**Background**

We supply steering parts to a large maker of 1/18 radio-controlled drift cars, which reopens our prices every year. It needs a micro steering servo of the 9 g class: a small electric actuator that turns a horn to the angle set by the receiver's pulse. The chassis, horn and receiver exist already. We need 500,000 a year.

**Goals**

- Travel of 90° each way, with no harm if the horn is forced further.
- 550°/s without load, and 0.137 N m at stall, on 4.8 V.
- Carry 0.45 kg on a 10 mm horn without a time limit.
- Survive its own stall on 6 V, 0.171 N m, with at most 3.6 W into the motor. A held stall must not burn it out.
- At most 10 g without the lead.
- A repairer can change a stripped gear with a small screwdriver.
- Works price of 1.20 USD or less.

**Constraints**

- The body drops through a chassis opening of 23.3 x 12.5 mm, notched for the lead at the output end. The room is 18 mm deep below the plate and 36 mm long above it.
- Two 2 mm screws, 27.8 mm apart, hold it to the plate. The output axis is 8.35 mm from the nearer screw, and the shaft's tip 14 mm above the plate.
- The horn has a 4.8 mm, 20-tooth spline and a 2 x 5 mm tapping screw.
- Supply is 4.8 to 6 V, with a pulse every 20 ms. The lead is at least 130 mm long, with a three-way JR plug, and takes a 10 N tug.
- Cars run on dry floors but are stored in humid places.
- The maker is a plastics moulder with a small electronics line. Its presses fill walls under 1 mm only with free-flowing resins. Its usual tolerance is ±0.1 mm; tool work to ±0.01 mm is possible but dear.

The designer's answer:

## What the horn asks of the shaft

The lasting load is 0.45 × 9.81 × 0.010 = 0.044 N m. Stall on 6 V is the structural case: 0.171 / 0.010 = 17 N at the horn, and, with the horn pointing at the nearer mounting screw, 17 × 29.45 / 27.8 = 18 N at that screw.

A flat brushed motor, 8 x 10 x 12 mm, gives 24,000 rpm and 0.8 mN m at stall on 4.8 V. Across the case, its 10 mm, 0.3 mm of play and two walls of 0.85 mm make 12 mm, which passes the 12.5 mm opening.

The ratio has almost no freedom:

- Speed: 550°/s is 91.7 rpm, so at most 24,000 / 91.7 = 262.
- Torque: at 90% a mesh, four meshes pass 0.656, so about 0.137 / (0.0008 × 0.656) = 261.

I take 260.6.

## Fitting 260:1 beside a motor

| Choice | Option | At the brief's limits | Result |
|---|---|---|---|
| Gear layout | Four spur stages, each shaft on its own axis in a row | 5.6 + 6 + 6 + 6 = 23.6 mm from output to motor; the opening ends 17.2 mm from the output axis | Too long |
| | Worm and spur, about 35% efficient | 0.8 × 260 × 0.35 = 73 mN m | Half the torque |
| | Four spur stages stacked on two axes | 11.64 mm from output to motor | Taken |
| Gear material | Brass | Output gear about 2.3 g, against 0.4 g in nylon | Breaks 10 g, and dearer |
| | Moulded plastic | Teeth hold, see below | Taken |
| Case | Two pieces | The deck between gears and motor becomes a loose plate | One more piece to locate |
| | Three pieces | Deck moulded into the middle one | Taken |
| Angle sensor | Magnet and sensor chip | Output still needs a steel axle below | Dearer |
| | Potentiometer under the output | Its steel shaft is the axle | Taken |

The teeth are 8:48, 11:49, 12:36 and 8:26, with modules of 0.2, 0.2, 0.25 and 0.35 mm. Wheel faces grow with torque: 0.8, 1.1, 1.8 and 3.9 mm. Resting on their seats, wheels pass each other at least 0.25 mm apart; end play can take up to 0.15 mm of that.

## Teeth and bearings at stall on 6 V

Working back from 171 mN m, gear 3 carries 58, gear 2 carries 22 and gear 1 carries 5.4 mN m.

**Last mesh.** The force is 171 / 4.6 = 37 N. With a Lewis factor of about 0.45, the root stress is 37 / (3.9 × 0.35 × 0.45) = 60 MPa. Damp glass-filled nylon bears about 100 MPa. Acetal, at 65, would leave nearly nothing, so the output gear and gear 3 are glass-filled nylon. Gear 2 is acetal and gear 1 plain nylon, where loads are lower and speeds higher.

**Output's upper bearing.** A 4.92 mm journal runs in a 5 mm bore. A bush inside the turret lengthens the bearing from 0.8 to 1.7 mm, of which 0.3 is lead-in. If it took the whole mesh force (40 N) and the horn's with its overhang (22 N), the pressure would be 62 / (5 × 1.4) = 9 MPa.

**Gear pin.** Gears 1 and 3 run on a 1.2 mm steel pin. Held only in the deck, it would see 40 × 6.5 / 0.17 = 1,500 MPa. A boss in the top cover steadies its tip, and the moment falls to 40 × 6.5 × 2.1 / 8.6 = 63 N mm, or 370 MPa as a point load. That is high for a soft pin, so its yield strength must be settled, or a hardened pin taken, before the stall test confirms it.

**Spline.** Torsion at the hollow root section is 171 / 17.5 = 10 MPa.

**Stops.** A lug on the output wheel meets a stop in the turret 95° from centre. At stall it shears at 41 / 2.8 = 15 MPa. The potentiometer covers 210°, so the stop comes first.

## Holding an angle without cooking the motor

The output turns the potentiometer through a flat. Two small ribs in the gear's socket are crushed against it, so the sensor has no play of its own. The controller compares the pulse with the wiper and drives the motor through a bridge.

Stall on 6 V draws 6 / 10 = 0.6 A, or 3.6 W. In a held stall the controller cuts the current to 0.4 of that: (0.24)² × 10 = 0.58 W.

The board lies across the motor's rear face, with 0.15 mm of play above ledges in the bottom cover. All eight hand-soldered joints face the open side.

The flat lead leaves at the bottom seam. Ribs on both halves narrow its 1 mm notch to 0.75 mm and grip the insulation, to keep a tug off the solder.

## Moulds for 500,000 a year

At a 10 s cycle, one impression needs 500,000 × 10 / 3,600 = 1,390 hours a year, so single-impression moulds are enough.

The case thins to about 0.8 mm beside the wheels, 0.65 at the output end, 0.75 in the turret, 0.7 at the mouth of the motor's pocket and just under 0.5 at the lips that join the lower halves. This maker's presses don't fill such walls with ABS, so the case is glass-filled nylon. Walls have 0.5° of draft. Only teeth, bores and the seats of the axes get ±0.01 mm.

| Piece | Material | Process | What it asks of the shape |
|---|---|---|---|
| Top cover | PA6-GF30 | Injection moulded, edge gate | Inside opens downward for one core |
| Middle case | PA6-GF30 | Injection moulded, edge gate | Cored from both sides of the deck |
| Bottom cover | PA6-GF30 | Injection moulded, pin gate | Gate sunk in a dimple |
| Output gear | PA6-GF30 | Injection moulded, pin gate | Parted on top of the wheel |
| Gear 3 | PA6-GF30 | Injection moulded, pin gate | Gate in a well; cored web |
| Gear 2 | Acetal | Injection moulded, pin gate | Gate in a well |
| Gear 1 | PA6 | Injection moulded, pin gate | Gate in a well |
| Control board | FR4 | Etched, placed, reflowed | Notched round the screws |
| Motor with brass pinion, potentiometer, pin, four 1 x 19 screws, lead with plug | – | Bought | – |

## Gears from above, electrics from below

1. Press the pin into the middle case.
2. Clip the potentiometer under the deck and glue the motor into its pocket.
3. Stack gears 1, 2 and 3, and grease them.
4. Push the output gear onto the potentiometer's shaft, backed from below.
5. Lower the top cover.
6. Add the board, already programmed and wired to the lead, and solder the motor and potentiometer.
7. Fit the bottom cover and drive four screws through into the top cover.

For repair, the same four screws free both covers. The output gear is pulled off its shaft, and the others lift off. A 1.5 mm hole in the board lets one of these screws back the shaft while a new output gear goes on.

## Check against the brief

- **Travel:** met, 90° each way, with stops at 95°. Crash blows on the stops are to be tested.
- **Speed:** 553°/s by calculation, with almost no margin. Gear friction and motor spread could take it below 550, so it is to be tested.
- **Stall torque on 4.8 V:** not yet shown; 0.137 N m by calculation, at an assumed 90% a mesh, with no margin. Motor spread and mesh efficiency are to be tested; a shortfall here or in speed needs another motor.
- **Stall on 6 V:** gear 3's wheel bears about 66 of 100 MPa, and gear 2's, the nearest to its limit, about 50 of 65. Bending of the potentiometer's shaft has yet to be worked out; teeth, pin and shaft are to be tested.
- **Lasting load:** 0.046 N m rated against 0.044; winding heat and creep of the teeth are to be tested.
- **Motor input:** 3.6 W of 3.6 at the nominal 10 ohm; for windings below that, the controller must cap the current at 0.6 A. Held-stall protection is to be tested on the real controller.
- **Mass:** open. The weights of the pieces add up to about 9.5 g of the 10 allowed, without the board's components, solder and grease, against a nominal 9 g; to be weighed.
- **Opening:** met at nominal sizes, 23.0 x 12 mm including the gate stub, in 23.3 x 12.5 mm. With the servo centred, the stub has only 0.05 mm of room, so the fit is to be tested, and the stub trimmed if it catches.
- **Room at the plate:** met, 16 of 18 mm deep below and 32.5 of 36 mm long above.
- **Screws, output axis, shaft tip, spline and plug:** met, at 27.8, 8.35 and 14 mm, 4.8 mm with 20 teeth, and three ways.
- **Supply and pulse:** specified for 4.8 to 6 V and 20 ms; to be tested on the board.
- **Lead:** length met, about 150 mm against 130. The 10 N tug is to be tested.
- **Gear change:** met with a small screwdriver alone. Pushing the output gear on also takes something thin to back the shaft, and a 1 mm case screw, already out, passes the board's 1.5 mm hole. The shaft's foot lies 9.2 mm in from the board's open face, so 19 - 9.2 = 9.8 mm of the screw stay outside to press on. The push fit is to be tested, with the screw as backing.
- **Humid storage:** to be tested; the teeth are sized on damp strengths, but gear 1's swelling must be calculated against its 0.02 mm of centre play.
- **Price:** not costed; quotes must be summed against 1.20 USD before release. Plastic gears, single-impression moulds and the potentiometer's shaft as an axle serve it.

Weak spots still open: the horn rocks by an estimated 2° with the motor held, no clutch protects the teeth in a crash, nothing seals out water, and the position is held only under power. The buyer must say whether its horn yields in a crash and 2° will do; if not, a clutch and a closer journal are needed.

design.py (build123d, millimetres) builds the pieces and their assembly, and ends with product, the parts list, where each made piece names the folder of its shop programs. Its other words: bodies: what moves as one, the first standing still; joins: how the copies of a body hold; joints: a tree, each at 0 in the pose drawn; couples: gears, screws, belts and cables; cables: drawn only; order: each copy with the way it comes from, and how far; show: about six seconds of the product at work; part_of: the larger machine; yearly: how many are made in a year; spec: the ratings, loads, sizes and flows of such a product; drives: what moves each axis; tools: tool points with their payload. Part 1 of 2:

FILE: design.py
"""9 g micro steering servo: three-piece case, four spur stages, brushed motor, potentiometer and control board.

The servo's pieces share one frame: X along the case from its middle, with the lead at -X; Y across it; Z up the
output shaft from the base."""

import math
from collections import namedtuple

from build123d import *


# Case, outside
LENGTH, WIDTH, CORNER_R = 22.8, 12, 0.8
LOW_SEAM, TOP_SEAM, ROOF, TURRET_TOP, SHAFT_TIP = 5.3, 16, 22.9, 27, 30
DRAFT, EDGE_R, COVER_CORNER_R, BLEND_R, BREAK = 0.5, 0.25, 0.6, 0.3, 0.15
TURRET_D, LOBE_D, BEVEL = 11.5, 5.9, 1
DISC_D, DISC_H = 2.4, 0.2
FIELD_X, FIELD_L, FIELD_W, FIELD_DEPTH = 6.85, 6.5, 10.3, 0.15
DIMPLE_D, DIMPLE_DEPTH, PIP_D = 2.2, 0.2, 0.8
STUB_W, STUB_H, STUB_L = 2, 0.7, 0.2
RECESS, RECESS_DEPTH = 2.3, 0.6
# Mounting face of the 9 g servo class: two slotted holes for 2 mm screws
TAB_SPAN, TAB_T, HOLE_PITCH, HOLE_D, SLOT_W = 32.5, 2, 27.8, 2.2, 1

# Gear train, greased. The shift thickens a pinion's teeth, and its wheel takes what the centres leave; the
# tips have diameters of their own. Teeth, bores and the seats of the three axes need precision moulds, to +-0.01.
# The contact ratios are 1.25, 1.28, 1.27 and 1.24, and 1.06 or more with all bearing play taken up.
Stage = namedtuple("Stage", "module pinion wheel centres shift pinion_d wheel_d")
STAGES = [
    Stage(0.2, 8, 48, 5.6, 0.65, 2.19, 9.8),
    Stage(0.2, 11, 49, 6, 0.6, 2.8, 9.98),
    Stage(0.25, 12, 36, 6, 0.45, 3.62, 9.28),
    Stage(0.35, 8, 26, 6, 0.3, 3.71, 9.62),
]
PRESSURE_ANGLE, CENTRE_PLAY = 20, 0.02
THINNING, TIP_CLEARANCE = 0.03, 0.2  # in modules
RATIO = math.prod(s.wheel / s.pinion for s in STAGES)
OUTPUT_X = -5.55
PIN_X = OUTPUT_X + STAGES[3].centres + CENTRE_PLAY
MOTOR_X = PIN_X + STAGES[0].centres + CENTRE_PLAY
PIN_PLAY, RUN_PLAY, SEAT_PLAY = 0.03, 0.08, 0.02  # on the diameter: gears on steel, the output's journal, fixed seats
END_PLAY = 0.15  # of each stack of two gears
PASSING, LEAD_IN, LEAD_IN_SIDE, ROOT_R = 0.2, 0.3, 0.15, 0.25  # a lead-in is at 45 degrees, or less wide on a thin wall
LEAD_IN_ANGLE = math.degrees(math.atan(LEAD_IN_SIDE / LEAD_IN))

# Case, inside
WALL, FLOOR, THIN_WALL, FIT = 1, 0.9, 0.8, 0.04
ROOM_L, ROOM_W = LENGTH - 2 * WALL, WIDTH - 2 * WALL
SPIGOT_H, RIM_W, RIM_GAP, TRAY_END = 0.6, 0.8, 3, -1
DECK = TOP_SEAM + SPIGOT_H
BAY_CEILING, BAY_END, MOTOR_FACE = TOP_SEAM - FLOOR, 1.6, DECK - THIN_WALL
CEILING, TURRET_CEILING = 21.8, TURRET_TOP - THIN_WALL
RELIEF_D, TURRET_BORE, LOBE_BORE, BEARING_D, BUSH_D = 10.4, 10, 4.3, 5, 6.6
POCKET_PLAY, POCKET_WALL, LEDGE_PLAY, BRIDGE_W = 0.3, 0.85, 0.15, 1
LIP_T, LIP_H, LIP_X, LIP_L, END_LIP_L, LIP_PLAY = 0.48, 0.6, -3.5, 9, 5, 0.06
BOSS_D, LOW_BOSS_D, LEDGE_D, HUB_D, HUB_REACH = 2.6, 2.9, 4.2, 3.2, 0.3
PIN_D, PIN_L, PIN_FOOT, PIN_HEADROOM, PIN_BOSS_D, PIN_GRIP = 1.2, 12, 14.4, 0.15, 2.6, 0.015
PINCH, PINCH_L = 0.25, 0.4

# Case screws: thread-forming micro screws with a low pan head
SCREW_D, SCREW_L, SCREW_PITCH, HEAD_D, HEAD_H = 1, 19, 0.35, 1.8, 0.5
SCREW_INSET, CLEAR_D, PILOT_D, PILOT_DEPTH = 1.3, 1.15, 0.85, 5.6
SCREWS = [(i * (LENGTH / 2 - SCREW_INSET), j * (WIDTH / 2 - SCREW_INSET)) for i in (-1, 1) for j in (-1, 1)]

# Heights of the gears: face width of the wheel, underside, whole height
WHEEL_1_B, WHEEL_2_B, WHEEL_3_B, WHEEL_4_B, WHEEL_GAP = 0.8, 1.1, 1.8, 3.9, 0.25
GEAR_1_Z = DECK + PASSING
GEAR_2_Z = GEAR_1_Z + WHEEL_1_B + WHEEL_GAP
GEAR_3_Z = GEAR_2_Z + WHEEL_2_B + WHEEL_GAP
GEAR_2_TOP = GEAR_3_Z + WHEEL_3_B + WHEEL_GAP
OUTPUT_LIFT = 0.1  # the output sits on the spindle's end, and leaves this much of the stack's end play to gear 2
OUTPUT_Z = GEAR_2_TOP + OUTPUT_LIFT
BUSH_Z, STOP_Z = GEAR_2_TOP + WHEEL_4_B + END_PLAY, GEAR_2_TOP + WHEEL_4_B + WHEEL_GAP
GEAR_1_H, GEAR_2_H, GEAR_3_H = GEAR_3_Z - GEAR_1_Z, GEAR_2_TOP - GEAR_2_Z, STOP_Z - GEAR_3_Z - END_PLAY
WEB_DS, WEB_DEPTH = (4.4, 7), 0.6
GATE_R, GATE_D, WELL_D, WELL_DEPTH = 2.3, 0.5, 1.3, 0.25
PINION_Z, PINION_B, PINION_PRESS = 16.7, 1.5, 0.01

# Output gear. The horn's face is the 4.8 mm, 20-tooth micro servo spline, with a hole for a 2 x 5 tapping screw;
SPLINE_D, SPLINE_ROOT_D, SPLINE_TEETH, HORN_HOLE_D, HORN_ARM = 4.8, 4.5, 20, 1.7, 10
GROOVE_DS, GROOVE_DEPTH, HORN_HOLE_DEPTH = (3.4, 6), 2.2, 4.5
KEY_PLAY, KEY_RIB_R, KEY_RIB_Y, KEY_RELIEF, KEY_CRUSH = 0.02, 0.15, 0.3, 0.03, 0.045
TRAVEL, OVERTRAVEL, LUG_ANGLE, LUG_R, STOP_ANGLE = 90, 5, 30, 4.8, 22  # each way from centre

# Motor: flat can of the M10 size
MOTOR_D, MOTOR_FLATS, MOTOR_L, CAP_L, SHAFT_D = 10, 8, 12, 1.6, 0.8
NOSE_D, NOSE_H, TAIL_D, TAIL_H, MAGNET_BORE = 4, 0.8, 3, 0.9, 6.6
TAG_Y, TAG_W, TAG_T, TAG_L = 3.2, 0.7, 0.2, 1.6
RATED_VOLTS, MOST_VOLTS = 4.8, 6
MOTOR_RPM, MOTOR_STALL, MOTOR_OHMS, STAGE_EFFICIENCY = 24000, 0.0008, 10, 0.9  # at the rated volts; stall in N m
STALL_TORQUE = MOTOR_STALL * RATIO * STAGE_EFFICIENCY ** len(STAGES)

# Potentiometer; its steel shaft, the spindle, bears gear 2 and the output's lower end
POT_D, POT_H, POT_REACH, POT_HUB_D, WIPER_D, POT_PLAY, POT_ANGLE = 8.5, 3, 4.5, 2.8, 6.4, 0.1, 210
SPINDLE_D, SPINDLE_L, SPINDLE_FLAT, SPINDLE_FLAT_L = 1.4, 9.8, 0.3, 2.4
BARB_W, BARB_T, BARB_HOOK, BARB_H, BARB_GRIP = 1.6, 0.5, 0.35, 0.9, 1
LEG_X, LEG_PITCH, LEG_W, LEG_T, LEG_TIP_W = 3.8, 2.5, 1.5, 0.25, 0.6

# Control board, with its controller toward the bottom cover
BOARD_L, BOARD_W, BOARD_T, BOARD_NOTCH_D, BOARD_HOLE_D = 20.4, 9.7, 0.8, 3.2, 3.3
BOARD_TOP = MOTOR_FACE - MOTOR_L
TAG_HOLE_D, LEG_HOLE_D, CORE_HOLE_D, BACKING_HOLE_D = 0.9, 0.85, 0.6, 1.5
PAD_X, PAD_PITCH = -7.5, 1.5

# JR servo plug: three ways at 2.54 for 0.64 square pins; X runs from the wires to the mouth
PLUG_L, PLUG_W, PLUG_T, PLUG_PITCH, PLUG_KEY = 14, 7.8, 2.6, 2.54, 0.5
COLLAR_L, COLLAR_W, COLLAR_T = 4.7, 8.2, 3
WINDOW, WINDOW_W, FINGER_END, FINGER_W = (5.4, 10.6), 7.2, 8.3, 1.65
WAY_W, WAY_H, SOCKET_W, SOCKET_T, SOCKET_END, WIRE_END = 1.9, 1.7, 1.5, 0.2, 13.2, 4.4
PLUG_AT, PLUG_YAW, PLUG_RISE, PLUG_ROLL = (-26.2, -6.3, 7.4), 61, 27, -22

# Flat lead: the red wire's way from the case to the plug as x, y, z, and the ribbon's roll there
WIRE_D = 1
LEAD = [
    (-15.8, -3.2, 5.8, 90), (-20.0, 0.1, 4.2, 80), (-25.1, 1.8, 3.3, 80), (-30.1, 1.8, 3.4, 80),
    (-35.0, 0.9, 4.2, 85), (-39.0, -0.3, 4.8, 100), (-42.6, -1.9, 4.5, 120), (-45.3, -4.1, 3.4, 115),
    (-46.1, -7.8, 2.2, 85), (-44.6, -11.1, 1.5, 60), (-41.5, -13.0, 1.5, 45), (-38.2, -13.0, 2.5, 50),
    (-34.6, -12.1, 4.0, 20), (-30.1, -12.0, 6.1, -45), (-25.1, -13.4, 8.7, -65), (-21.0, -12.6, 9.4, -70),
    (-18.8, -9.7, 8.9, -85), (-19.2, -6.0, 8.0, -90), (-21.3, -2.8, 6.7, -115), (-24.8, 0.8, 5.8, -170),
    (-28.6, 3.7, 4.6, -220), (-32.6, 5.0, 3.0, -255), (-36.5, 4.1, 1.8, -270), (-40.4, 0.7, 1.6, -285),
    (-43.2, -3.3, 1.7, -285), (-43.9, -9.5, 3.9, -290), (-42.7, -14.7, 5.4, -275), (-39.8, -17.3, 5.6, -255),
    (-36.2, -17.7, 5.1, -260), (-32.6, -16.0, 4.2, -280), (-29.3, -12.9, 3.8, -295),
]

ON_BASE = (Align.CENTER, Align.CENTER, Align.MIN)
FROM_X = (Align.MIN, Align.CENTER, Align.CENTER)


def up(z):
    """Sketch plane at height z that extrudes upward."""
    return Plane.XY.offset(z)


def down(z):
    """Sketch plane at height z that extrudes downward."""
    return Plane((0, 0, z), x_dir=(1, 0, 0), z_dir=(0, 0, -1))


def edges_at(part, z):
    return part.edges().filter_by(lambda e: abs(e.bounding_box().min.Z - z) < 1e-3 and abs(e.bounding_box().max.Z - z) < 1e-3)


def rim_at(part, z, d):
    """The circular edges of about diameter d at height z."""
    return edges_at(part, z).filter_by(GeomType.CIRCLE).filter_by(lambda e: abs(2 * e.radius - d) < 0.03)


def drafted(outline, z0, z1, angle=DRAFT, end_r=0.0):
    """A prism of the outline from z0 to z1, whose walls lean inward toward z1, where its edges may be rounded."""
    plane = up(z0) if z1 > z0 else down(z0)
    with BuildPart() as prism:
        with BuildSketch(plane):
            add(outline)
        extrude(amount=abs(z1 - z0))
        if angle:
            draft(prism.faces().filter_by(lambda f: abs(f.normal_at().Z) < 1e-3), plane, angle)
        if end_r:
            fillet(edges_at(prism, z1), end_r)
    return prism.part


def polar(r, degrees):
    return r * math.cos(math.radians(degrees)), r * math.sin(math.radians(degrees))


def sector(r0, r1, middle, angle):
    """A part of a ring about the origin."""
    turns = (middle - angle / 2, middle, middle + angle / 2)
    with BuildSketch() as sketch:
        with BuildLine():
            inner = ThreePointArc(*(polar(r0, a) for a in turns))
            outer = ThreePointArc(*(polar(r1, a) for a in turns))
            Line(inner @ 0, outer @ 0)
            Line(inner @ 1, outer @ 1)
        make_face()
    return sketch.sketch


def with_flat(d, depth):
    """A shaft's section, with a flat of that depth toward +X."""
    with BuildSketch() as sketch:
        Circle(d / 2)
        with Locations((d - depth, 0)):
            Rectangle(d, d, mode=Mode.SUBTRACT)
    return sketch.sketch


def keyhole(big_d, small_d):
    """The turret's circle round the output, with the lobe's round the gear pin."""
    with BuildSketch() as sketch:
        with Locations((OUTPUT_X, 0)):
            Circle(big_d / 2)
        with Locations((PIN_X, 0)):
            Circle(small_d / 2)
        fillet(sketch.vertices().filter_by(lambda v: abs(v.Y) > 1), BLEND_R)
    return sketch.sketch


def room_outline(boss_d, shrink=0.0):
    """The case's inside, between the four screw bosses."""
    with BuildSketch() as sketch:
        Rectangle(ROOM_L - 2 * shrink, ROOM_W - 2 * shrink)
        with Locations(SCREWS):
            Circle(boss_d / 2 + shrink, mode=Mode.SUBTRACT)
        fillet(sketch.vertices(), 0.3)
    return sketch.sketch


def motor_outline(grow=0.0):
    """The motor can's section about the origin, larger all round by grow."""
    with BuildSketch() as sketch:
        Circle(MOTOR_D / 2 + grow)
        Rectangle(MOTOR_FLATS + 2 * grow, 2 * MOTOR_D, mode=Mode.INTERSECT)
    return sketch.sketch


def motor_pocket(wall=0.0):
    """The mouth of the motor's pocket, or the outside of its wall."""
    with BuildSketch() as sketch:
        with Locations((MOTOR_X, 0)):
            add(motor_outline(POCKET_PLAY / 2 + wall))
    return sketch.sketch


def lips(grow=0.0):
    """The three lips by which the middle case enters the bottom cover; grown, their rebates."""
    with BuildSketch() as sketch:
        with Locations([(LIP_X, j * (ROOM_W + LIP_T) / 2) for j in (-1, 1)]):
            Rectangle(LIP_L + 2 * grow, LIP_T + 2 * grow)
        with Locations(((ROOM_L + LIP_T) / 2, 0)):
            Rectangle(LIP_T + 2 * grow, END_LIP_L + 2 * grow)
    return sketch.sketch


def screw_hole(mouth, end):
    """A case screw's clearance hole, which narrows from its mouth to its end."""
    depth = abs(end - mouth)
    with BuildPart(up(mouth) if end > mouth else down(mouth)) as hole:
        Cone(CLEAR_D / 2 + depth * math.tan(math.radians(DRAFT)), CLEAR_D / 2, depth, align=ON_BASE)
    return hole.part


def bridges(mouth, end):
    """Two slots that open the motor's pocket into the screw holes beside it, where the wall would be too thin to mould."""
    with BuildSketch() as slots:
        for x, y in SCREWS[2:]:
            with Locations(Pos(x, y) * Rot(0, 0, math.degrees(math.atan2(y, x - MOTOR_X)))):
                Rectangle(2 * CLEAR_D, BRIDGE_W, align=(Align.MAX, Align.CENTER))
    return [drafted(slot, mouth, end) for slot in slots.faces()]


def lead_way():
    """The opening that pinches the flat lead, half in the middle case and half in the bottom cover."""
    with BuildPart() as way:
        with BuildSketch(Plane.YZ.offset(-LENGTH / 2 - 0.5)):
            with Locations((0, LOW_SEAM)):
                SlotOverall(3 * WIRE_D + 0.1, WIRE_D)
        extrude(amount=WALL + 0.6)
        # A rib on each half bites into the insulation
        with Locations([((WALL - LENGTH) / 2, 0, LOW_SEAM + k * (WIRE_D - PINCH / 2)) for k in (-1, 1)]):
            Box(PINCH_L, WIDTH, WIRE_D, mode=Mode.SUBTRACT)
    return way.part


# Top cover


def top_cover_skin():
    with BuildPart() as tabs:
        with BuildSketch(up(TOP_SEAM)):
            RectangleRounded(TAB_SPAN, WIDTH, COVER_CORNER_R)
        extrude(amount=TAB_T, taper=DRAFT)
        fillet(edges_at(tabs, TOP_SEAM + TAB_T), EDGE_R)
        for side in (-1, 1):
            with BuildSketch(down(TOP_SEAM + TAB_T)):
                with Locations((side * HOLE_PITCH / 2, 0)):
                    Circle(HOLE_D / 2)
                with Locations((side * TAB_SPAN / 2, 0)):
                    Rectangle(TAB_SPAN - HOLE_PITCH, SLOT_W)
            extrude(amount=TAB_T, taper=DRAFT, mode=Mode.SUBTRACT)
        fillet(rim_at(tabs, TOP_SEAM + TAB_T, HOLE_D), BREAK)

    # The tabs blend into the end walls
    with BuildPart() as blends:
        with BuildSketch(up(TOP_SEAM)):
            RectangleRounded(LENGTH, WIDTH, COVER_CORNER_R)
        extrude(amount=TAB_T + 2 * BLEND_R, taper=DRAFT)
        with Locations((0, 0, TOP_SEAM + TAB_T / 2)):
            Box(LENGTH + 4 * BLEND_R, WIDTH + 4 * BLEND_R, TAB_T / 2, align=ON_BASE)
        fillet(blends.faces().filter_by(Plane.XY).sort_by(Axis.Z)[-2].inner_wires()[0].edges(), BLEND_R)
        Box(TAB_SPAN, WIDTH - 2 * BLEND_R, 2 * ROOF, mode=Mode.INTERSECT)

    with BuildPart() as turret:
        add(drafted(keyhole(TURRET_D, LOBE_D), ROOF - 0.5, TURRET_TOP, end_r=EDGE_R))
        with Locations((PIN_X, 0, TURRET_TOP)):
            Cylinder(DISC_D / 2, DISC_H, align=ON_BASE)
        fillet(edges_at(turret, TURRET_TOP + DISC_H), DISC_H / 2)

    with BuildPart() as skin:
        with BuildSketch(up(TOP_SEAM)):
            RectangleRounded(LENGTH, WIDTH, COVER_CORNER_R)
        extrude(amount=ROOF - TOP_SEAM, taper=DRAFT)
        # Bevel at the motor end
        with BuildSketch(Plane.XZ):
            with Locations((LENGTH / 2, ROOF)):
                RegularPolygon(BEVEL, 4)
        extrude(amount=WIDTH, both=True, mode=Mode.SUBTRACT)
        fillet(skin.edges().filter_by(lambda e: e.bounding_box().min.Z > ROOF - BEVEL - EDGE_R), EDGE_R)
        add(tabs.part)
        add(blends.part)
        add(turret.part)
        # Label field, with a pip sunk in a dimple. The cavity forms the pip and the gate is at a tab's end
        with BuildSketch(down(ROOF)):
            with Locations((FIELD_X, 0)):
                RectangleRounded(FIELD_L, FIELD_W, 0.4)
        extrude(amount=FIELD_DEPTH, taper=20, mode=Mode.SUBTRACT)
        with Locations((FIELD_X, 0, ROOF - FIELD_DEPTH - DIMPLE_DEPTH)):
            Cone(DIMPLE_D / 2 - DIMPLE_DEPTH, DIMPLE_D / 2, DIMPLE_DEPTH, align=ON_BASE, mode=Mode.SUBTRACT)
            Cone(PIP_D / 2 + 0.1, PIP_D / 2, DIMPLE_DEPTH, align=ON_BASE)
    return skin.part


def make_top_cover():
    with BuildSketch() as relief:
        Circle(RELIEF_D / 2)

    with BuildPart() as room:
        add(drafted(room_outline(BOSS_D), TOP_SEAM, CEILING, end_r=ROOT_R))
        # Reliefs for the wheels
        with Locations((OUTPUT_X, 0), (PIN_X, 0)):
            add(drafted(relief.sketch, TOP_SEAM, CEILING, end_r=ROOT_R / 2))
        add(drafted(keyhole(TURRET_BORE, LOBE_BORE), CEILING, TURRET_CEILING, end_r=ROOT_R))

    with BuildPart() as cover:
        add(top_cover_skin())
        add(room.part, mode=Mode.SUBTRACT)
        # The bush lengthens the output's upper bearing, and its end is the thrust face
        with Locations((OUTPUT_X, 0, BUSH_Z)):
            Cylinder(BUSH_D / 2, TURRET_CEILING - BUSH_Z, align=ON_BASE)
        # Two stops for the output's lug, and the boss that steadies the gear pin
        stop_middle = 180 - TRAVEL - OVERTRAVEL - (LUG_ANGLE + STOP_ANGLE) / 2
        with BuildSketch(up(STOP_Z)):
            with Locations((OUTPUT_X, 0)):
                for side in (-1, 1):
                    add(sector(BUSH_D / 2 - 0.2, TURRET_BORE / 2 + 0.2, side * stop_middle, STOP_ANGLE))
            with Locations((PIN_X, 0)):
                Circle(PIN_BOSS_D / 2)
        extrude(amount=TURRET_CEILING - STOP_Z)
        with Locations((PIN_X, 0, STOP_Z)):
            Cylinder((PIN_D + SEAT_PLAY) / 2, PIN_FOOT + PIN_L + PIN_HEADROOM - STOP_Z, align=ON_BASE, mode=Mode.SUBTRACT)
        with Locations((OUTPUT_X, 0, BUSH_Z)):
            Cylinder(BEARING_D / 2, TURRET_TOP - BUSH_Z, align=ON_BASE, mode=Mode.SUBTRACT)
        # Pilot holes for the case screws
        with Locations([(x, y, TOP_SEAM) for x, y in SCREWS]):
            Cylinder(PILOT_D / 2, PILOT_DEPTH, align=ON_BASE, mode=Mode.SUBTRACT)
        chamfer(rim_at(cover, STOP_Z, PIN_D + SEAT_PLAY) + rim_at(cover, BUSH_Z, BEARING_D) + rim_at(cover, TOP_SEAM, PILOT_D), LEAD_IN)
    return cover.part


# Middle case


def middle_case_skin():
    with BuildPart() as skin:
        with BuildSketch(up(LOW_SEAM)):
            RectangleRounded(LENGTH, WIDTH, CORNER_R)
        extrude(amount=TOP_SEAM - LOW_SEAM, taper=DRAFT)
        fillet(edges_at(skin, TOP_SEAM), BREAK)
        # The stub of the gate stands on the end wall
        with Locations((LENGTH / 2, 0, LOW_SEAM)):
            Box(2 * STUB_L, STUB_W, STUB_H, align=ON_BASE)
    return skin.part


def middle_case_hollow():
    """The bay for the potentiometer and the motor's pocket, both open toward the bottom cover."""
    with BuildSketch() as bay:
        add(room_outline(LOW_BOSS_D))
        with Locations((BAY_END, 0)):
            Rectangle(LENGTH, WIDTH, align=(Align.MIN, Align.CENTER), mode=Mode.SUBTRACT)
        add(motor_pocket(POCKET_WALL), mode=Mode.SUBTRACT)
        fillet(bay.vertices().group_by(Axis.X)[-1], 0.35)
        fillet(bay.vertices().filter_by(lambda v: abs(v.X - (MOTOR_X - MOTOR_FLATS / 2 - POCKET_PLAY / 2 - POCKET_WALL)) < 1e-3), 1)

    with BuildPart() as hollow:
        add(drafted(bay.sketch, LOW_SEAM, BAY_CEILING, end_r=ROOT_R))
        with BuildSketch(down(BAY_CEILING)):
            with Locations((PIN_X, 0)):
                Circle(PIN_BOSS_D / 2)
        extrude(amount=BAY_CEILING - PIN_FOOT + FLOOR, taper=DRAFT, mode=Mode.SUBTRACT)
        add(drafted(motor_pocket(), LOW_SEAM, MOTOR_FACE, end_r=ROOT_R))
        add(drafted(motor_pocket(LEAD_IN_SIDE), LOW_SEAM, LOW_SEAM + 2 * LEAD_IN, LEAD_IN_ANGLE))
        add(bridges(LOW_SEAM, BAY_CEILING))
    return hollow.part


def make_middle_case():
    with BuildPart() as case:
        add(middle_case_skin())
        # The gear deck is the spigot for the top cover; over the bay it is sunk to a rim
        add(drafted(room_outline(BOSS_D, FIT), TOP_SEAM, DECK - LEAD_IN, 0))
        add(drafted(room_outline(BOSS_D, FIT), DECK - LEAD_IN, DECK, LEAD_IN_ANGLE))
        with BuildSketch(up(TOP_SEAM)):
            add(room_outline(BOSS_D, FIT + RIM_W))
            with Locations((TRAY_END, 0)):
                Rectangle(LENGTH, WIDTH, align=(Align.MIN, Align.CENTER), mode=Mode.SUBTRACT)
            with Locations((OUTPUT_X, 0)):
                Rectangle(RIM_GAP, WIDTH)
        extrude(amount=SPIGOT_H, mode=Mode.SUBTRACT)
        add(middle_case_hollow(), mode=Mode.SUBTRACT)
        add(lead_way(), mode=Mode.SUBTRACT)
        with BuildSketch(down(LOW_SEAM)):
            add(lips())
        extrude(amount=LIP_H)
        # The lips lead in by their outer sides and their ends
        tips = edges_at(case, LOW_SEAM - LIP_H).filter_by(lambda e: abs(e.center().Y) > ROOM_W / 2 + 0.1 or e.center().X > ROOM_L / 2 + 0.1)
        for tip in case.faces().filter_by(Plane.XY).group_by(Axis.Z)[0]:
            chamfer([e for e in tip.edges() if e in tips], LEAD_IN_SIDE, LEAD_IN, reference=tip)
        # Seat of the gear pin, which three flats in its hole grip
        with Locations((PIN_X, 0, DECK)):
            Cylinder(PIN_BOSS_D / 2, GEAR_1_Z - DECK, align=ON_BASE)
        with BuildSketch(up(PIN_FOOT)):
            with Locations((PIN_X, 0)):
                Circle((PIN_D + FIT) / 2)
                RegularPolygon((PIN_D - PIN_GRIP) / 2, 3, major_radius=False, rotation=180, mode=Mode.INTERSECT)
        extrude(amount=GEAR_1_Z - PIN_FOOT, mode=Mode.SUBTRACT)
        with Locations((PIN_X, 0, GEAR_1_Z - LEAD_IN)):
            Cone(PIN_D / 2 - FIT, PIN_D / 2 - FIT + LEAD_IN, LEAD_IN, align=ON_BASE, mode=Mode.SUBTRACT)
        # The hub is the spindle's bearing and gear 2's thrust face. It is a full ring up to the deck; above, it is open
        # toward gear 1, and backs the spindle on the side to which the meshes push it
        with Locations((OUTPUT_X, 0, TOP_SEAM)):
            Cylinder(HUB_D / 2, GEAR_2_Z - TOP_SEAM, align=ON_BASE)
        with Locations((OUTPUT_X + HUB_REACH, 0, DECK)):
            Box(HUB_D / 2, HUB_D, GEAR_2_Z - DECK, align=(Align.MIN, Align.CENTER, Align.MIN), mode=Mode.SUBTRACT)
        with Locations((OUTPUT_X, 0, BAY_CEILING)):
            Cylinder((SPINDLE_D + PIN_PLAY) / 2, GEAR_2_Z - BAY_CEILING, align=ON_BASE, mode=Mode.SUBTRACT)
        chamfer(rim_at(case, BAY_CEILING, SPINDLE_D + PIN_PLAY), LEAD_IN)
        # Windows for the potentiometer's barbs, the motor nose's seat and the screws' holes
        with Locations([(OUTPUT_X, j * (POT_D / 2 - 0.05), BAY_CEILING) for j in (-1, 1)]):
            Box(BARB_W + 0.1, BARB_T + BARB_HOOK + 0.15, FLOOR, align=ON_BASE, mode=Mode.SUBTRACT)
        with Locations((MOTOR_X, 0, MOTOR_FACE)):
            Cylinder((NOSE_D + SEAT_PLAY) / 2, THIN_WALL, align=ON_BASE, mode=Mode.SUBTRACT)
        with Locations(SCREWS):
            add(screw_hole(LOW_SEAM, TOP_SEAM), mode=Mode.SUBTRACT)
        chamfer(rim_at(case, MOTOR_FACE, NOSE_D + SEAT_PLAY), LEAD_IN)
    return case.part


# Bottom cover


def bottom_cover_skin():
    with BuildSketch() as recess:
        RectangleRounded(2 * RECESS, 2 * RECESS, RECESS - SCREW_INSET)

    with BuildPart() as skin:
        with BuildSketch(down(LOW_SEAM)):
            RectangleRounded(LENGTH, WIDTH, CORNER_R)
        extrude(amount=LOW_SEAM, taper=DRAFT)
        fillet(edges_at(skin, 0), EDGE_R)
        # The corners are sunk for the screws' heads
        with GridLocations(LENGTH, WIDTH, 2, 2):
            add(drafted(recess.sketch, 0, RECESS_DEPTH, 3), mode=Mode.SUBTRACT)
        # The gate is sunk in a dimple
        Cone(DIMPLE_D / 2, DIMPLE_D / 2 - DIMPLE_DEPTH, DIMPLE_DEPTH, align=ON_BASE, mode=Mode.SUBTRACT)
    return skin.part


def make_bottom_cover():
    ledge = BOARD_TOP - BOARD_T - LEDGE_PLAY
    with BuildPart() as room:
        add(drafted(room_outline(LOW_BOSS_D), LOW_SEAM, ledge))
        # Below the board the bosses widen to ledges
        add(drafted(room_outline(LEDGE_D, FIT), ledge, FLOOR, end_r=ROOT_R))
        add(drafted(motor_pocket(), LOW_SEAM, ledge))
        add(bridges(LOW_SEAM, ledge))
        with BuildSketch(down(LOW_SEAM)):
            add(lips(LIP_PLAY))
        extrude(amount=LIP_H + PASSING, taper=DRAFT)

    with BuildPart() as cover:
        add(bottom_cover_skin())
        add(room.part, mode=Mode.SUBTRACT)
        add(lead_way(), mode=Mode.SUBTRACT)
        with Locations(SCREWS):
            add(screw_hole(LOW_SEAM, RECESS_DEPTH), mode=Mode.SUBTRACT)
    return cover.part


# Gears


def involute(angle):
    return math.tan(angle) - angle


def half_tooth(teeth, shift, r):
    """Half the angle in degrees that an involute tooth takes at radius r, in modules."""
    alpha = math.radians(PRESSURE_ANGLE)
    at_r = math.acos(min(teeth / 2 * math.cos(alpha) / r, 1))
    return math.degrees((math.pi / 2 + 2 * shift * math.tan(alpha) - THINNING) / teeth + involute(alpha) - involute(at_r))


def wheel_shift(stage):
    """The shift with which the wheel meshes with its pinion at the stage's centres."""
    alpha, teeth = math.radians(PRESSURE_ANGLE), stage.pinion + stage.wheel
    working = math.acos(stage.module * teeth / 2 * math.cos(alpha) / stage.centres)
    return teeth * (involute(working) - involute(alpha)) / (2 * math.tan(alpha)) - stage.shift


def toothed(stage, pinion):
    """The outline of a stage's pinion or wheel, with fully rounded roots and a tooth on +X."""
    teeth, shift = (stage.pinion, stage.shift) if pinion else (stage.wheel, wheel_shift(stage))
    tips = (stage.pinion_d / 2 / stage.module, stage.wheel_d / 2 / stage.module)
    tip, mates_tip = tips if pinion else tips[::-1]
    root = stage.centres / stage.module - mates_tip - TIP_CLEARANCE
    pitch = 360 / teeth
    foot = root + 0.9 * root * math.radians(pitch / 2 - half_tooth(teeth, shift, root + 0.5))
    flank = [foot + (tip - foot) * k / 6 for k in range(7)]
    point = lambda r, a: polar(r * stage.module, a)
    with BuildSketch() as sketch:
        with BuildLine():
            for k in range(teeth):
                rising = [point(r, k * pitch - half_tooth(teeth, shift, r)) for r in flank]
                falling = [point(r, k * pitch + half_tooth(teeth, shift, r)) for r in flank]
                Spline(rising)
                ThreePointArc(rising[-1], point(tip, k * pitch), falling[-1])
                Spline(falling)
                ThreePointArc(falling[0], point(root, (k + 0.5) * pitch), point(flank[0], (k + 1) * pitch - half_tooth(teeth, shift, flank[0])))
        make_face()
    return sketch.sketch


def pinion_of(stage, height):
    """A stage's pinion. Its wheel slides into mesh from above, so the teeth are chamfered there."""
    r = stage.pinion_d / 2
    with BuildPart() as pinion:
        extrude(toothed(stage, pinion=True), height, dir=(0, 0, 1))
        with BuildSketch(Plane.XZ):
            Polygon((r - LEAD_IN, height), (r + LEAD_IN, height - 2 * LEAD_IN), (r + LEAD_IN, height), align=None)
        revolve(axis=Axis.Z, mode=Mode.SUBTRACT)
    return pinion.part


def compound_gear(driven, driving, wheel_b, height, bore):
    """The wheel of one stage under the pinion of the next."""
    with BuildPart() as gear:
        extrude(toothed(driven, pinion=False), wheel_b, dir=(0, 0, 1))
        add(pinion_of(driving, height))
        Cylinder(bore / 2, height, align=ON_BASE, mode=Mode.SUBTRACT)
        chamfer(rim_at(gear, 0, bore), LEAD_IN)
        # The gate's scar is sunk in a well, clear of the wheel below
        with Locations((GATE_R, 0)):
            Cone(WELL_D / 2, WELL_D / 2 - WELL_DEPTH, WELL_DEPTH, align=ON_BASE, mode=Mode.SUBTRACT)
    return gear.part


def make_first_gear():
    return compound_gear(STAGES[0], STAGES[1], WHEEL_1_B, GEAR_1_H, PIN_D + PIN_PLAY)


def make_second_gear():
    return compound_gear(STAGES[1], STAGES[2], WHEEL_2_B, GEAR_2_H, SPINDLE_D + PIN_PLAY)


def make_third_gear():
    with BuildPart() as gear:
        add(compound_gear(STAGES[2], STAGES[3], WHEEL_3_B, GEAR_3_H, PIN_D + PIN_PLAY))
        # The web is cored to an even wall
        with BuildSketch(down(WHEEL_3_B)):
            Circle(WEB_DS[1] / 2)
            Circle(WEB_DS[0] / 2, mode=Mode.SUBTRACT)
        extrude(amount=WEB_DEPTH, mode=Mode.SUBTRACT)
        fillet(edges_at(gear, WHEEL_3_B - WEB_DEPTH), ROOT_R)
    return gear.part


def make_output_gear():
    """Z = 0 is the wheel's underside."""
    spline_foot, tip = TURRET_TOP + 0.1 - OUTPUT_Z, SHAFT_TIP - OUTPUT_Z
    journal_r, socket_floor = (BEARING_D - RUN_PLAY) / 2, BAY_CEILING + SPINDLE_L - OUTPUT_Z
    flat_foot = socket_floor - SPINDLE_FLAT_L + PASSING / 2
    with BuildPart() as spline:
        with BuildSketch(up(spline_foot)):
            step, middle = 90 / SPLINE_TEETH, (SPLINE_D + SPLINE_ROOT_D) / 4
            with BuildLine():
                for k in range(2 * SPLINE_TEETH):
                    crest = (SPLINE_D, SPLINE_ROOT_D)[k % 2] / 2
                    ThreePointArc(polar(middle, (2 * k - 1) * step), polar(crest, 2 * k * step), polar(middle, (2 * k + 1) * step))
            make_face()
        extrude(amount=tip - spline_foot)
        with BuildSketch(Plane.XZ):
            Polygon((SPLINE_ROOT_D / 2 - 0.1, tip), (SPLINE_D / 2 + 0.1, tip - 0.35), (SPLINE_D / 2 + 0.1, tip), align=None)
        revolve(axis=Axis.Z, mode=Mode.SUBTRACT)

    with BuildPart() as gear:
        extrude(toothed(STAGES[3], pinion=False), WHEEL_4_B, dir=(0, 0, 1))
        Cylinder(journal_r, spline_foot, align=ON_BASE)
        # A cone leads the journal into the turret
        with Locations((0, 0, spline_foot)):
            Cone(journal_r, SPLINE_ROOT_D / 2 - 0.05, LEAD_IN, align=ON_BASE)
        add(spline.part)
        with Locations((0, 0, tip)):
            CounterSinkHole(HORN_HOLE_D / 2, HORN_HOLE_D / 2 + BREAK, HORN_HOLE_DEPTH, 90)
        # Stop lug; it lies opposite the socket's flat, and so shows how to turn the gear onto the spindle
        with BuildSketch(up(WHEEL_4_B)):
            add(sector(BUSH_D / 2 + PASSING, LUG_R, 180, LUG_ANGLE))
        extrude(amount=TURRET_CEILING - STOP_Z)
        # The wheel is cored from below
        with BuildSketch():
            Circle(GROOVE_DS[1] / 2)
            Circle(GROOVE_DS[0] / 2, mode=Mode.SUBTRACT)
        extrude(amount=GROOVE_DEPTH, mode=Mode.SUBTRACT)
        fillet(edges_at(gear, GROOVE_DEPTH), 2 * ROOT_R)
        # Socket for the spindle: a round pilot, then a flat with two crush ribs, so that the sensor has no play, and a
        # floor that stops on the spindle's end
        Cylinder((SPINDLE_D + KEY_PLAY) / 2, flat_foot, align=ON_BASE, mode=Mode.SUBTRACT)
        with BuildSketch(up(flat_foot)):
            add(with_flat(SPINDLE_D + KEY_PLAY, SPINDLE_FLAT - KEY_RELIEF))
            with Locations([(SPINDLE_D / 2 - SPINDLE_FLAT - KEY_CRUSH + KEY_RIB_R, j * KEY_RIB_Y) for j in (-1, 1)]):
                Circle(KEY_RIB_R, mode=Mode.SUBTRACT)
        extrude(amount=socket_floor - flat_foot, mode=Mode.SUBTRACT)
        with BuildSketch(Plane.XZ):
            Polygon((0, flat_foot), (SPINDLE_D / 2, flat_foot), (0, flat_foot + SPINDLE_D / 2), align=None)
        revolve(axis=Axis.Z, mode=Mode.SUBTRACT)
        chamfer(rim_at(gear, 0, SPINDLE_D + KEY_PLAY), LEAD_IN)
    return gear.part


# Control board


def make_control_board():
    """Z = 0 is the side that faces the motor."""
    with BuildPart() as board:
        with BuildSketch():
            Rectangle(BOARD_L, BOARD_W)
            with Locations(SCREWS):
                Circle(BOARD_NOTCH_D / 2, mode=Mode.SUBTRACT)
            with Locations((MOTOR_X, 0)):
                Circle(BOARD_HOLE_D / 2, mode=Mode.SUBTRACT)
            with Locations([(MOTOR_X, j * TAG_Y) for j in (-1, 1)]):
                Circle(TAG_HOLE_D / 2, mode=Mode.SUBTRACT)
            with Locations([(OUTPUT_X + LEG_X, j * LEG_PITCH) for j in (-1, 0, 1)]):
                Circle(LEG_HOLE_D / 2, mode=Mode.SUBTRACT)
            # The lead's cores come through from the motor's side, and are soldered on the open one
            with Locations([(PAD_X, j * PAD_PITCH) for j in (-1, 0, 1)]):
                Circle(CORE_HOLE_D / 2, mode=Mode.SUBTRACT)
            # A rod backs the spindle through this hole while a new output gear is pushed on
            with Locations((OUTPUT_X, 0)):
                Circle(BACKING_HOLE_D / 2, mode=Mode.SUBTRACT)
        extrude(amount=BOARD_T)
    return board.part


# Bought: motor. Z = 0 is its front face


def make_motor_can():
    with BuildPart() as can:
        with BuildSketch(down(0)):
            add(motor_outline())
        extrude(amount=MOTOR_L - CAP_L)
        fillet(edges_at(can, 0), 0.4)
        Cylinder(NOSE_D / 2, NOSE_H, align=ON_BASE)
        chamfer(edges_at(can, NOSE_H), 0.1)
        with Locations((0, 0, CAP_L - MOTOR_L)):
            Cylinder(MAGNET_BORE / 2, MOTOR_L - CAP_L - 0.8, align=ON_BASE, mode=Mode.SUBTRACT)
        Hole((SHAFT_D + FIT) / 2)
    return can.part


def make_motor_cap():
    with BuildPart() as cap:
        with BuildSketch(up(-MOTOR_L)):
            add(motor_outline())
        extrude(amount=CAP_L)
        with Locations((0, 0, -MOTOR_L - TAIL_H)):
            Cylinder(TAIL_D / 2, TAIL_H, align=ON_BASE)
        with Locations((0, 0, CAP_L - MOTOR_L)):
            CounterBoreHole((SHAFT_D + FIT) / 2, 2.5, CAP_L - 0.6, CAP_L + TAIL_H)
        with Locations([(0, j * TAG_Y, -MOTOR_L) for j in (-1, 1)]):
            Box(TAG_W, TAG_T, 1, align=ON_BASE, mode=Mode.SUBTRACT)
    return cap.part


def make_motor_terminal():
    with BuildPart() as tag:
        with Locations((0, 0, -TAG_L)):
            Box(TAG_W, TAG_T, TAG_L + 1, align=ON_BASE)
        chamfer(edges_at(tag, -TAG_L).filter_by(Axis.Y), 0.2)
    return tag.part


def make_motor_rotor():
    foot = -MOTOR_L - TAIL_H
    with BuildPart() as rotor:
        with Locations((0, 0, foot)):
            Cylinder(SHAFT_D / 2, PINION_Z + PINION_B - MOTOR_FACE - foot, align=ON_BASE)
        chamfer(rotor.edges().filter_by(GeomType.CIRCLE), 0.1)
        # Commutator and thrust collar, and the three wound poles between them
        with Locations((0, 0, 0.65 - MOTOR_L)):
            Cylinder(0.9, MOTOR_L - 1.5, align=ON_BASE)
        with BuildSketch(down(-2)):
            Circle(MAGNET_BORE / 2 - 0.2)
            with PolarLocations(MAGNET_BORE / 2, 3):
                Rectangle(4, 0.9, mode=Mode.SUBTRACT)
        extrude(amount=6.5)
    return rotor.part


def make_motor_pinion():
    """Z = 0 is its underside. The motor comes with it, pressed on flush with the shaft's end."""
    with BuildPart() as pinion:
        add(pinion_of(STAGES[0], PINION_B))
        Cylinder((SHAFT_D - PINION_PRESS) / 2, PINION_B, align=ON_BASE, mode=Mode.SUBTRACT)
    return pinion.part


# Bought: potentiometer. Z = 0 is the face that lies under the deck


def make_potentiometer_body():
    arm_y = POT_D / 2 - BARB_T
    with BuildPart() as body:
        with BuildSketch(down(0)) as plan:
            Circle(POT_D / 2)
            Rectangle(POT_REACH, POT_D, align=(Align.MIN, Align.CENTER))
            fillet(plan.vertices().group_by(Axis.X)[-1], 0.8)
        extrude(amount=POT_H)
        # Two arms stand free in pockets, and hook over the deck with 0.1 to spare
        with Locations([(0, j * POT_D / 2, 0.7 - POT_H) for j in (-1, 1)]):
            Box(BARB_W + 0.6, 2 * BARB_T + 0.5, POT_H, align=ON_BASE, mode=Mode.SUBTRACT)
        for j in (-1, 1):
            with BuildSketch(Plane.YZ):
                barb = ((0, 0.5 - POT_H), (BARB_T - 0.1, 0.5 - POT_H), (BARB_T, 0.7 - POT_H), (BARB_T, BARB_GRIP + BARB_H), (0.15, BARB_GRIP + BARB_H), (-BARB_HOOK - 0.05, BARB_GRIP + 0.15), (-BARB_HOOK - 0.05, BARB_GRIP), (0, BARB_GRIP))
                Polygon([(j * (arm_y + y), z) for y, z in barb][::j], align=None)
            extrude(amount=BARB_W / 2, both=True)
        Hole((POT_HUB_D + POT_PLAY) / 2)
        with Locations((0, 0, -POT_H / 2)):
            Cylinder(WIPER_D / 2 + 0.1, 1, mode=Mode.SUBTRACT)
        with Locations([(LEG_X, j * LEG_PITCH, -POT_H) for j in (-1, 0, 1)]):
            Box(LEG_T, LEG_W, 1, align=ON_BASE, mode=Mode.SUBTRACT)
    return body.part


def make_potentiometer_rotor():
    with BuildPart() as rotor:
        with Locations((0, 0, -POT_H / 2)):
            Cylinder(POT_HUB_D / 2, POT_H - 0.2)
            Cylinder(WIPER_D / 2, 0.9)
        with Locations((0, 0, -POT_H / 2)):
            Cylinder(SPINDLE_D / 2, POT_H / 2 + SPINDLE_L, align=ON_BASE)
        with Locations((SPINDLE_D - SPINDLE_FLAT, 0, SPINDLE_L - SPINDLE_FLAT_L)):
            Box(SPINDLE_D, SPINDLE_D, SPINDLE_FLAT_L, align=ON_BASE, mode=Mode.SUBTRACT)
        chamfer(edges_at(rotor, SPINDLE_L), BREAK)
    return rotor.part


def make_potentiometer_leg():
    """Z = 0 is the underside of the potentiometer."""
    board = BOARD_TOP - BAY_CEILING + POT_H
    side = [(LEG_W / 2, 1), (LEG_W / 2, board + 2.5), (LEG_TIP_W / 2, board + 0.5), (LEG_TIP_W / 2, board - TAG_L + 0.3), (0.1, board - TAG_L)]
    with BuildPart() as leg:
        with BuildSketch(Plane.YZ):
            Polygon(side[::-1] + [(-y, z) for y, z in side], align=None)
        extrude(amount=LEG_T / 2, both=True)
    return leg.part


# Bought: pin, screws and plug


def make_gear_pin():
    with BuildPart() as pin:
        Cylinder(PIN_D / 2, PIN_L, align=ON_BASE)
        chamfer(pin.edges().filter_by(GeomType.CIRCLE), PIN_D / 10)
    return pin.part


def make_case_screw():
    with BuildPart() as screw:
        Cylinder(HEAD_D / 2, HEAD_H, align=ON_BASE)
        fillet(edges_at(screw, HEAD_H), 0.3)
        with Locations((0, 0, -SCREW_L)):
            Cylinder(SCREW_D / 2, SCREW_L, align=ON_BASE)
        chamfer(edges_at(screw, -SCREW_L), 0.25)
        # Cross recess
        for plane in (Plane.XZ, Plane.YZ):
            with BuildSketch(plane):
                Polygon((-0.55, HEAD_H), (-0.15, 0), (0.15, 0), (0.55, HEAD_H), align=None)
            extrude(amount=0.13, both=True, mode=Mode.SUBTRACT)
    return screw.part


def make_plug_housing():
    ways = [j * PLUG_PITCH for j in (-1, 0, 1)]
    with BuildPart() as plug:
        Box(PLUG_L, PLUG_W, PLUG_T, align=FROM_X)
        fillet(plug.edges().filter_by(Axis.Z).group_by(Axis.X)[-1], 0.4)
        # Two bevels key the plug in the receiver
        with BuildSketch(Plane.YZ):
            with Locations([(j * PLUG_W / 2, -PLUG_T / 2) for j in (-1, 1)]):
                RegularPolygon(PLUG_KEY, 4)
        extrude(amount=PLUG_L, mode=Mode.SUBTRACT)
        with Locations((0, 0, (PLUG_T - COLLAR_T) / 2)):
            Box(COLLAR_L, COLLAR_W, COLLAR_T, align=FROM_X)
        with Locations([(0, y, 0) for y in ways]):
            Box(SOCKET_END, WAY_W, WAY_H, align=FROM_X, mode=Mode.SUBTRACT)
        # Mouths with a lead-in for the pins
        for y in ways:
            with BuildSketch(Plane((PLUG_L, y, 0), x_dir=(0, 1, 0), z_dir=(-1, 0, 0))):
                Rectangle(1.6, 1.6)
            extrude(amount=PLUG_L - SOCKET_END, taper=25, mode=Mode.SUBTRACT)
        # Window, and the three fingers that latch the sockets
        with Locations((WINDOW[0], 0, PLUG_T / 2)):
            Box(WINDOW[1] - WINDOW[0], WINDOW_W, 1.2, align=FROM_X, mode=Mode.SUBTRACT)
        for y in ways:
            with BuildSketch(Plane.XZ.offset(-y)):
                Polygon((WINDOW[0], PLUG_T / 2), (WINDOW[0], WAY_H / 2), (FINGER_END - 1.2, WAY_H / 2), (FINGER_END, 0.3), (FINGER_END, PLUG_T / 2 - 0.1), align=None)
            extrude(amount=FINGER_W / 2, both=True)
    return plug.part


def make_plug_socket():
    inside, band, floor = SOCKET_W - 2 * SOCKET_T, FINGER_END + 0.1, -SOCKET_W / 2
    with BuildPart() as socket:
        with BuildSketch(Plane.YZ.offset(band)):
            RectangleRounded(SOCKET_W, SOCKET_W, 0.35)
            RectangleRounded(inside, inside, 0.35 - SOCKET_T, mode=Mode.SUBTRACT)
        extrude(amount=SOCKET_END - band)
        # The box is open between the latch band and the mouth, and has a seam on top
        with Locations((band + 1.2, 0, SOCKET_W / 2)):
            Box(1.4, 2 * SOCKET_W, SOCKET_W, align=FROM_X, mode=Mode.SUBTRACT)
        with Locations((band, 0, SOCKET_W / 2)):
            Box(0.9, 0.12, 3 * SOCKET_T, align=FROM_X, mode=Mode.SUBTRACT)
        # Spring tongue
        with BuildSketch(Plane.XZ):
            top = [(band + 1, SOCKET_W / 2), (band + 2.1, SOCKET_W / 2), (band + 3.6, 0.2), (band + 4.2, 0.35)]
            Polygon([(x, z - SOCKET_T) for x, z in top] + top[::-1], align=None)
        extrude(amount=0.3, both=True)
        # Floor, with the crimps round the insulation and the strands
        with Locations((1.5, 0, floor + SOCKET_T / 2)):
            Box(band - 1.5, 0.8, SOCKET_T, align=FROM_X)
        with BuildSketch(Plane.YZ.offset(1.5)):
            Circle(SOCKET_W / 2 - 0.01)
            Circle(WIRE_D / 2 + 0.01, mode=Mode.SUBTRACT)
        extrude(amount=1.5)
        with Locations((WIRE_END, 0, floor + 0.55)):
            Box(2.2, 1.1, 0.8, align=FROM_X)
    return socket.part


# Places

LYING = Pos(0, 0, WIDTH / 2) * Rot(90, 0, 0)
PLUG = Pos(PLUG_AT) * Rot(0, 0, PLUG_YAW) * Rot(0, -PLUG_RISE, 0) * Rot(PLUG_ROLL, 0, 0)
SHAFT, BACK = [0, -1, 0], [0, 1, 0]


def at(x, y, z):
    """A point of the servo's frame, in the assembly."""
    return list((LYING * Pos(x, y, z)).position)


def meshing(stage, wheel_angle, toward):
    """The angle at which a pinion meshes with its wheel, from which it lies in the direction toward."""
    return toward + 180 + (180 - (wheel_angle - toward) * stage.wheel) / stage.pinion


GEAR_3_ANGLE = meshing(STAGES[3], 0, 0)
GEAR_2_ANGLE = meshing(STAGES[2], GEAR_3_ANGLE, 180)
GEAR_1_ANGLE = meshing(STAGES[1], GEAR_2_ANGLE, 0)
PINION_ANGLE = meshing(STAGES[0], GEAR_1_ANGLE, 0)

def wire(side, finish):
    """One wire from its hole in the board to its socket; side is 1 for brown, 0 for red and -1 for yellow."""
    outward, inward = Vector(-1, 0, 0), PLUG.x_axis.direction
    spine = [Vector(at(-LENGTH / 2, 0, LOW_SEAM)), *(Vector(row[:3]) for row in LEAD), PLUG.position]
    # It leaves the board at a slant, and one arc takes it to the notch
    run, rise = polar(1, 2 * math.degrees(math.atan2(LOW_SEAM - BOARD_TOP, ROOM_L / 2 + PAD_X)))
    way = [(at(PAD_X, side * PAD_PITCH, BOARD_TOP), outward * run + Vector(SHAFT) * rise)]
    way += [(at(x, side * WIRE_D, LOW_SEAM), outward) for x in (-ROOM_L / 2, -LENGTH / 2)]
    for before, here, after, row in zip(spine, spine[1:], spine[2:], LEAD):
        heading = ((here - before).normalized() + (after - here).normalized()).normalized()
        level = heading.cross(Vector(0, 0, 1)).normalized()
        across, above = polar(side * WIRE_D, row[3])
        way.append((here + level * across + level.cross(heading) * above, heading))
    way += [((PLUG * Pos(x, -side * PLUG_PITCH, 0)).position, inward) for x in (0.5, WIRE_END)]
    return {"d": WIRE_D, "finish": finish, "through": [["case", list(point), list(heading)] for point, heading in way]}


if __name__ == "__main__":
    motor, pot = LYING * Pos(MOTOR_X, 0, MOTOR_FACE), LYING * Pos(OUTPUT_X, 0, BAY_CEILING)
    tag, leg, screw, socket = make_motor_terminal(), make_potentiometer_leg(), make_case_screw(), make_plug_socket()
    assembly = Compound(children=[
        LYING * make_middle_case(),  # Middle case-1
        LYING * make_top_cover(),  # Top cover-1
        LYING * make_bottom_cover(),  # Bottom cover-1
        LYING * Pos(OUTPUT_X, 0, OUTPUT_Z) * make_output_gear(),  # Output gear-1
        LYING * Pos(PIN_X, 0, GEAR_3_Z) * Rot(0, 0, GEAR_3_ANGLE) * make_third_gear(),  # Third gear-1
        LYING * Pos(OUTPUT_X, 0, GEAR_2_Z) * Rot(0, 0, GEAR_2_ANGLE) * make_second_gear(),  # Second gear-1
        LYING * Pos(PIN_X, 0, GEAR_1_Z) * Rot(0, 0, GEAR_1_ANGLE) * make_first_gear(),  # First gear-1
        LYING * Pos(MOTOR_X, 0, PINION_Z) * Rot(0, 0, PINION_ANGLE) * make_motor_pinion(),  # Motor pinion-1
        LYING * Pos(PIN_X, 0, PIN_FOOT) * make_gear_pin(),  # Gear pin-1
        motor * make_motor_can(),  # Motor can-1
        motor * make_motor_cap(),  # Motor cap-1
        motor * Rot(0, 0, PINION_ANGLE) * make_motor_rotor(),  # Motor rotor-1
        *[motor * Pos(0, j * TAG_Y, -MOTOR_L) * tag for j in (-1, 1)],  # Motor terminal
        pot * make_potentiometer_body(),  # Potentiometer body-1
        pot * make_potentiometer_rotor(),  # Potentiometer rotor-1
        *[pot * Pos(LEG_X, j * LEG_PITCH, -POT_H) * leg for j in (-1, 0, 1)],  # Potentiometer leg
        LYING * Pos(0, 0, BOARD_TOP) * Rot(180, 0, 0) * make_control_board(),  # Control board-1
        *[LYING * Pos(x, y, RECESS_DEPTH) * Rot(180, 0, 0) * screw for x, y in SCREWS],  # Case screw
        PLUG * make_plug_housing(),  # Plug housing-1
        *[PLUG * Pos(0, j * PLUG_PITCH, 0) * socket for j in (-1, 0, 1)],  # Plug socket
    ])

MOTOR = "brushed DC motor M10, 8 x 10 x 12, 4.8 to 6 V, 10 ohm, 24000 rpm, 0.8 mN m stall, with brass pinion of 8 teeth, module 0.2"
POT = f"servo potentiometer 5k linear, {POT_ANGLE} degrees, stainless shaft {SPINDLE_D} with a flat"
JR_PLUG = "JR servo plug, 3 ways, 2.54 mm, 3 A, with crimp sockets"
BLACK, CREAM = "#343537 plastic", "#e6e2b8 plastic"
MOTOR_PARTS = ["Motor can-1", "Motor cap-1", "Motor rotor-1", "Motor terminal-1", "Motor terminal-2"]
LEAD_PARTS = ["Plug housing-1", "Plug socket-1", "Plug socket-2", "Plug socket-3"]
POT_LEGS = [f"Potentiometer leg-{k}" for k in (1, 2, 3)]

product = {
    "name": "9 g micro steering servo",
    "yearly": 500000,
    # Such cases are ABS or glass-filled nylon. Here it is nylon, since ABS won't fill the walls beside the wheels
    "pieces": {
        "Top cover": {"folder": "top_cover", "material": "PA6-GF30", "finish": BLACK},
        "Middle case": {"folder": "middle_case", "material": "PA6-GF30", "finish": BLACK},
        "Bottom cover": {"folder": "bottom_cover", "material": "PA6-GF30", "finish": BLACK},
        # At stall on 6 V the roots of the last stage bear 55 and 64 MPa, and gear 3's wheel 66; damp PA6-GF30 bears 100
        "Output gear": {"folder": "output_gear", "material": "PA6-GF30", "finish": CREAM},
        "Third gear": {"folder": "third_gear", "material": "PA6-GF30", "finish": CREAM},
        # Gear 2's pinion bears 42 MPa and its wheel 50, of 65; gear 1's pinion 29, of 45
        "Second gear": {"folder": "second_gear", "material": "acetal (POM)", "finish": "white plastic"},
        "First gear": {"folder": "first_gear", "material": "PA6", "finish": CREAM},
        "Control board": {"folder": "control_board", "material": "FR4", "finish": "green plastic"},
        "Gear pin": {"bought": f"ISO2338 {PIN_D}x{PIN_L}"},
        "Motor can": {"bought": MOTOR, "material": "steel", "finish": "zinc steel", "grams": 2.3},
        "Motor cap": {"bought": MOTOR, "material": "PA6", "finish": "black plastic", "grams": 0.15},
        "Motor rotor": {"bought": MOTOR, "material": "steel", "finish": "copper", "grams": 1.1},
        "Motor pinion": {"bought": MOTOR, "material": "brass", "finish": "brass", "grams": 0.025},
        "Motor terminal": {"bought": MOTOR, "material": "brass", "finish": "brass", "grams": 0.003},
        "Potentiometer body": {"bought": POT, "material": "PA6", "finish": "#2fa968 plastic", "grams": 0.25},
        "Potentiometer rotor": {"bought": POT, "material": "stainless steel 303", "finish": "stainless steel", "grams": 0.18},
        "Potentiometer leg": {"bought": POT, "material": "brass", "finish": "tin", "grams": 0.03},
        "Case screw": {"bought": f"micro tapping screw, low pan head, {SCREW_D} x {SCREW_L}", "material": "steel", "finish": "nickel", "grams": 0.15,
                       "threads": [{"male": True, "d": SCREW_D, "pitch": -SCREW_PITCH, "from": [0, 0, 6 - SCREW_L], "to": [0, 0, -SCREW_L]}]},
        "Plug housing": {"bought": JR_PLUG, "material": "PBT-GF30", "finish": BLACK, "grams": 0.22},
        "Plug socket": {"bought": JR_PLUG, "material": "phosphor bronze", "finish": "#d9c9a0 metal", "grams": 0.06},
    },
    "bodies": {
        "case": ["Middle case-1"],
        "output": ["Output gear-1", "Potentiometer rotor-1"],
        "third gear": ["Third gear-1"],
        "second gear": ["Second gear-1"],
        "first gear": ["First gear-1"],
        "rotor": ["Motor rotor-1", "Motor pinion-1"],
    },
    # The output gear is pushed home on the spindle, is keyed by its flat, and is shut in between gear 2 and the turret
    "joins": [
        ["Gear pin-1", "Middle case-1", "press"],
        ["Motor pinion-1", "Motor rotor-1", "press"],
        ["Motor can-1", "Middle case-1", "glue"],
        ["Potentiometer body-1", "Middle case-1", "snap"],
        *[[lead, "Control board-1", "solder"] for lead in MOTOR_PARTS[3:] + POT_LEGS],
    ],
    "joints": [
        {"name": "output", "type": "hinge", "on": "case", "moves": "output", "at": at(OUTPUT_X, 0, TURRET_CEILING + THIN_WALL / 2), "axis": SHAFT, "range": [-TRAVEL, TRAVEL]},
        {"name": "third gear", "type": "hinge", "on": "case", "moves": "third gear", "at": at(PIN_X, 0, GEAR_3_Z + GEAR_3_H / 2), "axis": SHAFT},
        # Gear 2 runs on the spindle, which turns with the output; its turn is counted from the case
        {"name": "second gear", "type": "hinge", "on": "case", "moves": "second gear", "at": at(OUTPUT_X, 0, GEAR_2_Z + GEAR_2_H / 2), "axis": SHAFT},
        {"name": "first gear", "type": "hinge", "on": "case", "moves": "first gear", "at": at(PIN_X, 0, GEAR_1_Z + GEAR_1_H / 2), "axis": SHAFT},
        {"name": "rotor", "type": "hinge", "on": "case", "moves": "rotor", "at": at(MOTOR_X, 0, MOTOR_FACE), "axis": SHAFT},
    ],
    "couples": [
        {"follows": "third gear", "drive": "output", "ratio": -STAGES[3].wheel / STAGES[3].pinion, "between": ["Third gear-1", "Output gear-1"]},
        {"follows": "second gear", "drive": "third gear", "ratio": -STAGES[2].wheel / STAGES[2].pinion, "between": ["Second gear-1", "Third gear-1"]},
        {"follows": "first gear", "drive": "second gear", "ratio": -STAGES[1].wheel / STAGES[1].pinion, "between": ["First gear-1", "Second gear-1"]},
        {"follows": "rotor", "drive": "first gear", "ratio": -STAGES[0].wheel / STAGES[0].pinion, "between": ["Motor pinion-1", "First gear-1"]},
    ],
    # Ratings at 4.8 V: the lasting torque is a third of stall, and the speed is without load
    "drives": [{"joint": "output", "by": ["Motor can-1", "Motor rotor-1"], "rated": round(STALL_TORQUE / 3, 3), "peak": round(STALL_TORQUE, 3), "speed": round(6 * MOTOR_RPM / RATIO), "brake": False}],
    # The payload hangs on the car's horn, which isn't sold with the servo; its link hole is given on the output gear
    "tools": [{"on": "Output gear-1", "at": at(OUTPUT_X - HORN_ARM, 0, SHAFT_TIP), "payload_kg": 0.45}],
    # Supply rail: 4.8 to 6 V from the receiver by the red (plus) and brown (ground) wire, 28 AWG; 0.6 A at stall on 6 V.
    # Logic rail: 4.1 to 5.3 V, 8 mA, from the supply rail through D1, for the controller U1, U2's logic and the potentiometer.
    # Signal: a pulse every 20 ms on the yellow wire, through R1 to U1; without pulses U1 stops driving the motor.
    # Motor: driven by the 1.8 A bridge U2, which has its own dead time, current trip and thermal cut-out; its two
    # terminals are soldered into the board. In a held stall U1 cuts the current back to 0.4 of the stall current.
    # It brakes by shorting or reversing the motor, so that the rotor's energy doesn't lift the supply rail.
    # Potentiometer: its three legs are soldered into the board, the wiper to an analogue input of U1.
    # There is no brake, stop button, fuse or fan. U1's program is loaded at the pad TP1 when the board is tested.
    "cables": [wire(1, "#70483f plastic"), wire(0, "#e2473c plastic"), wire(-1, "#f2b824 plastic")],
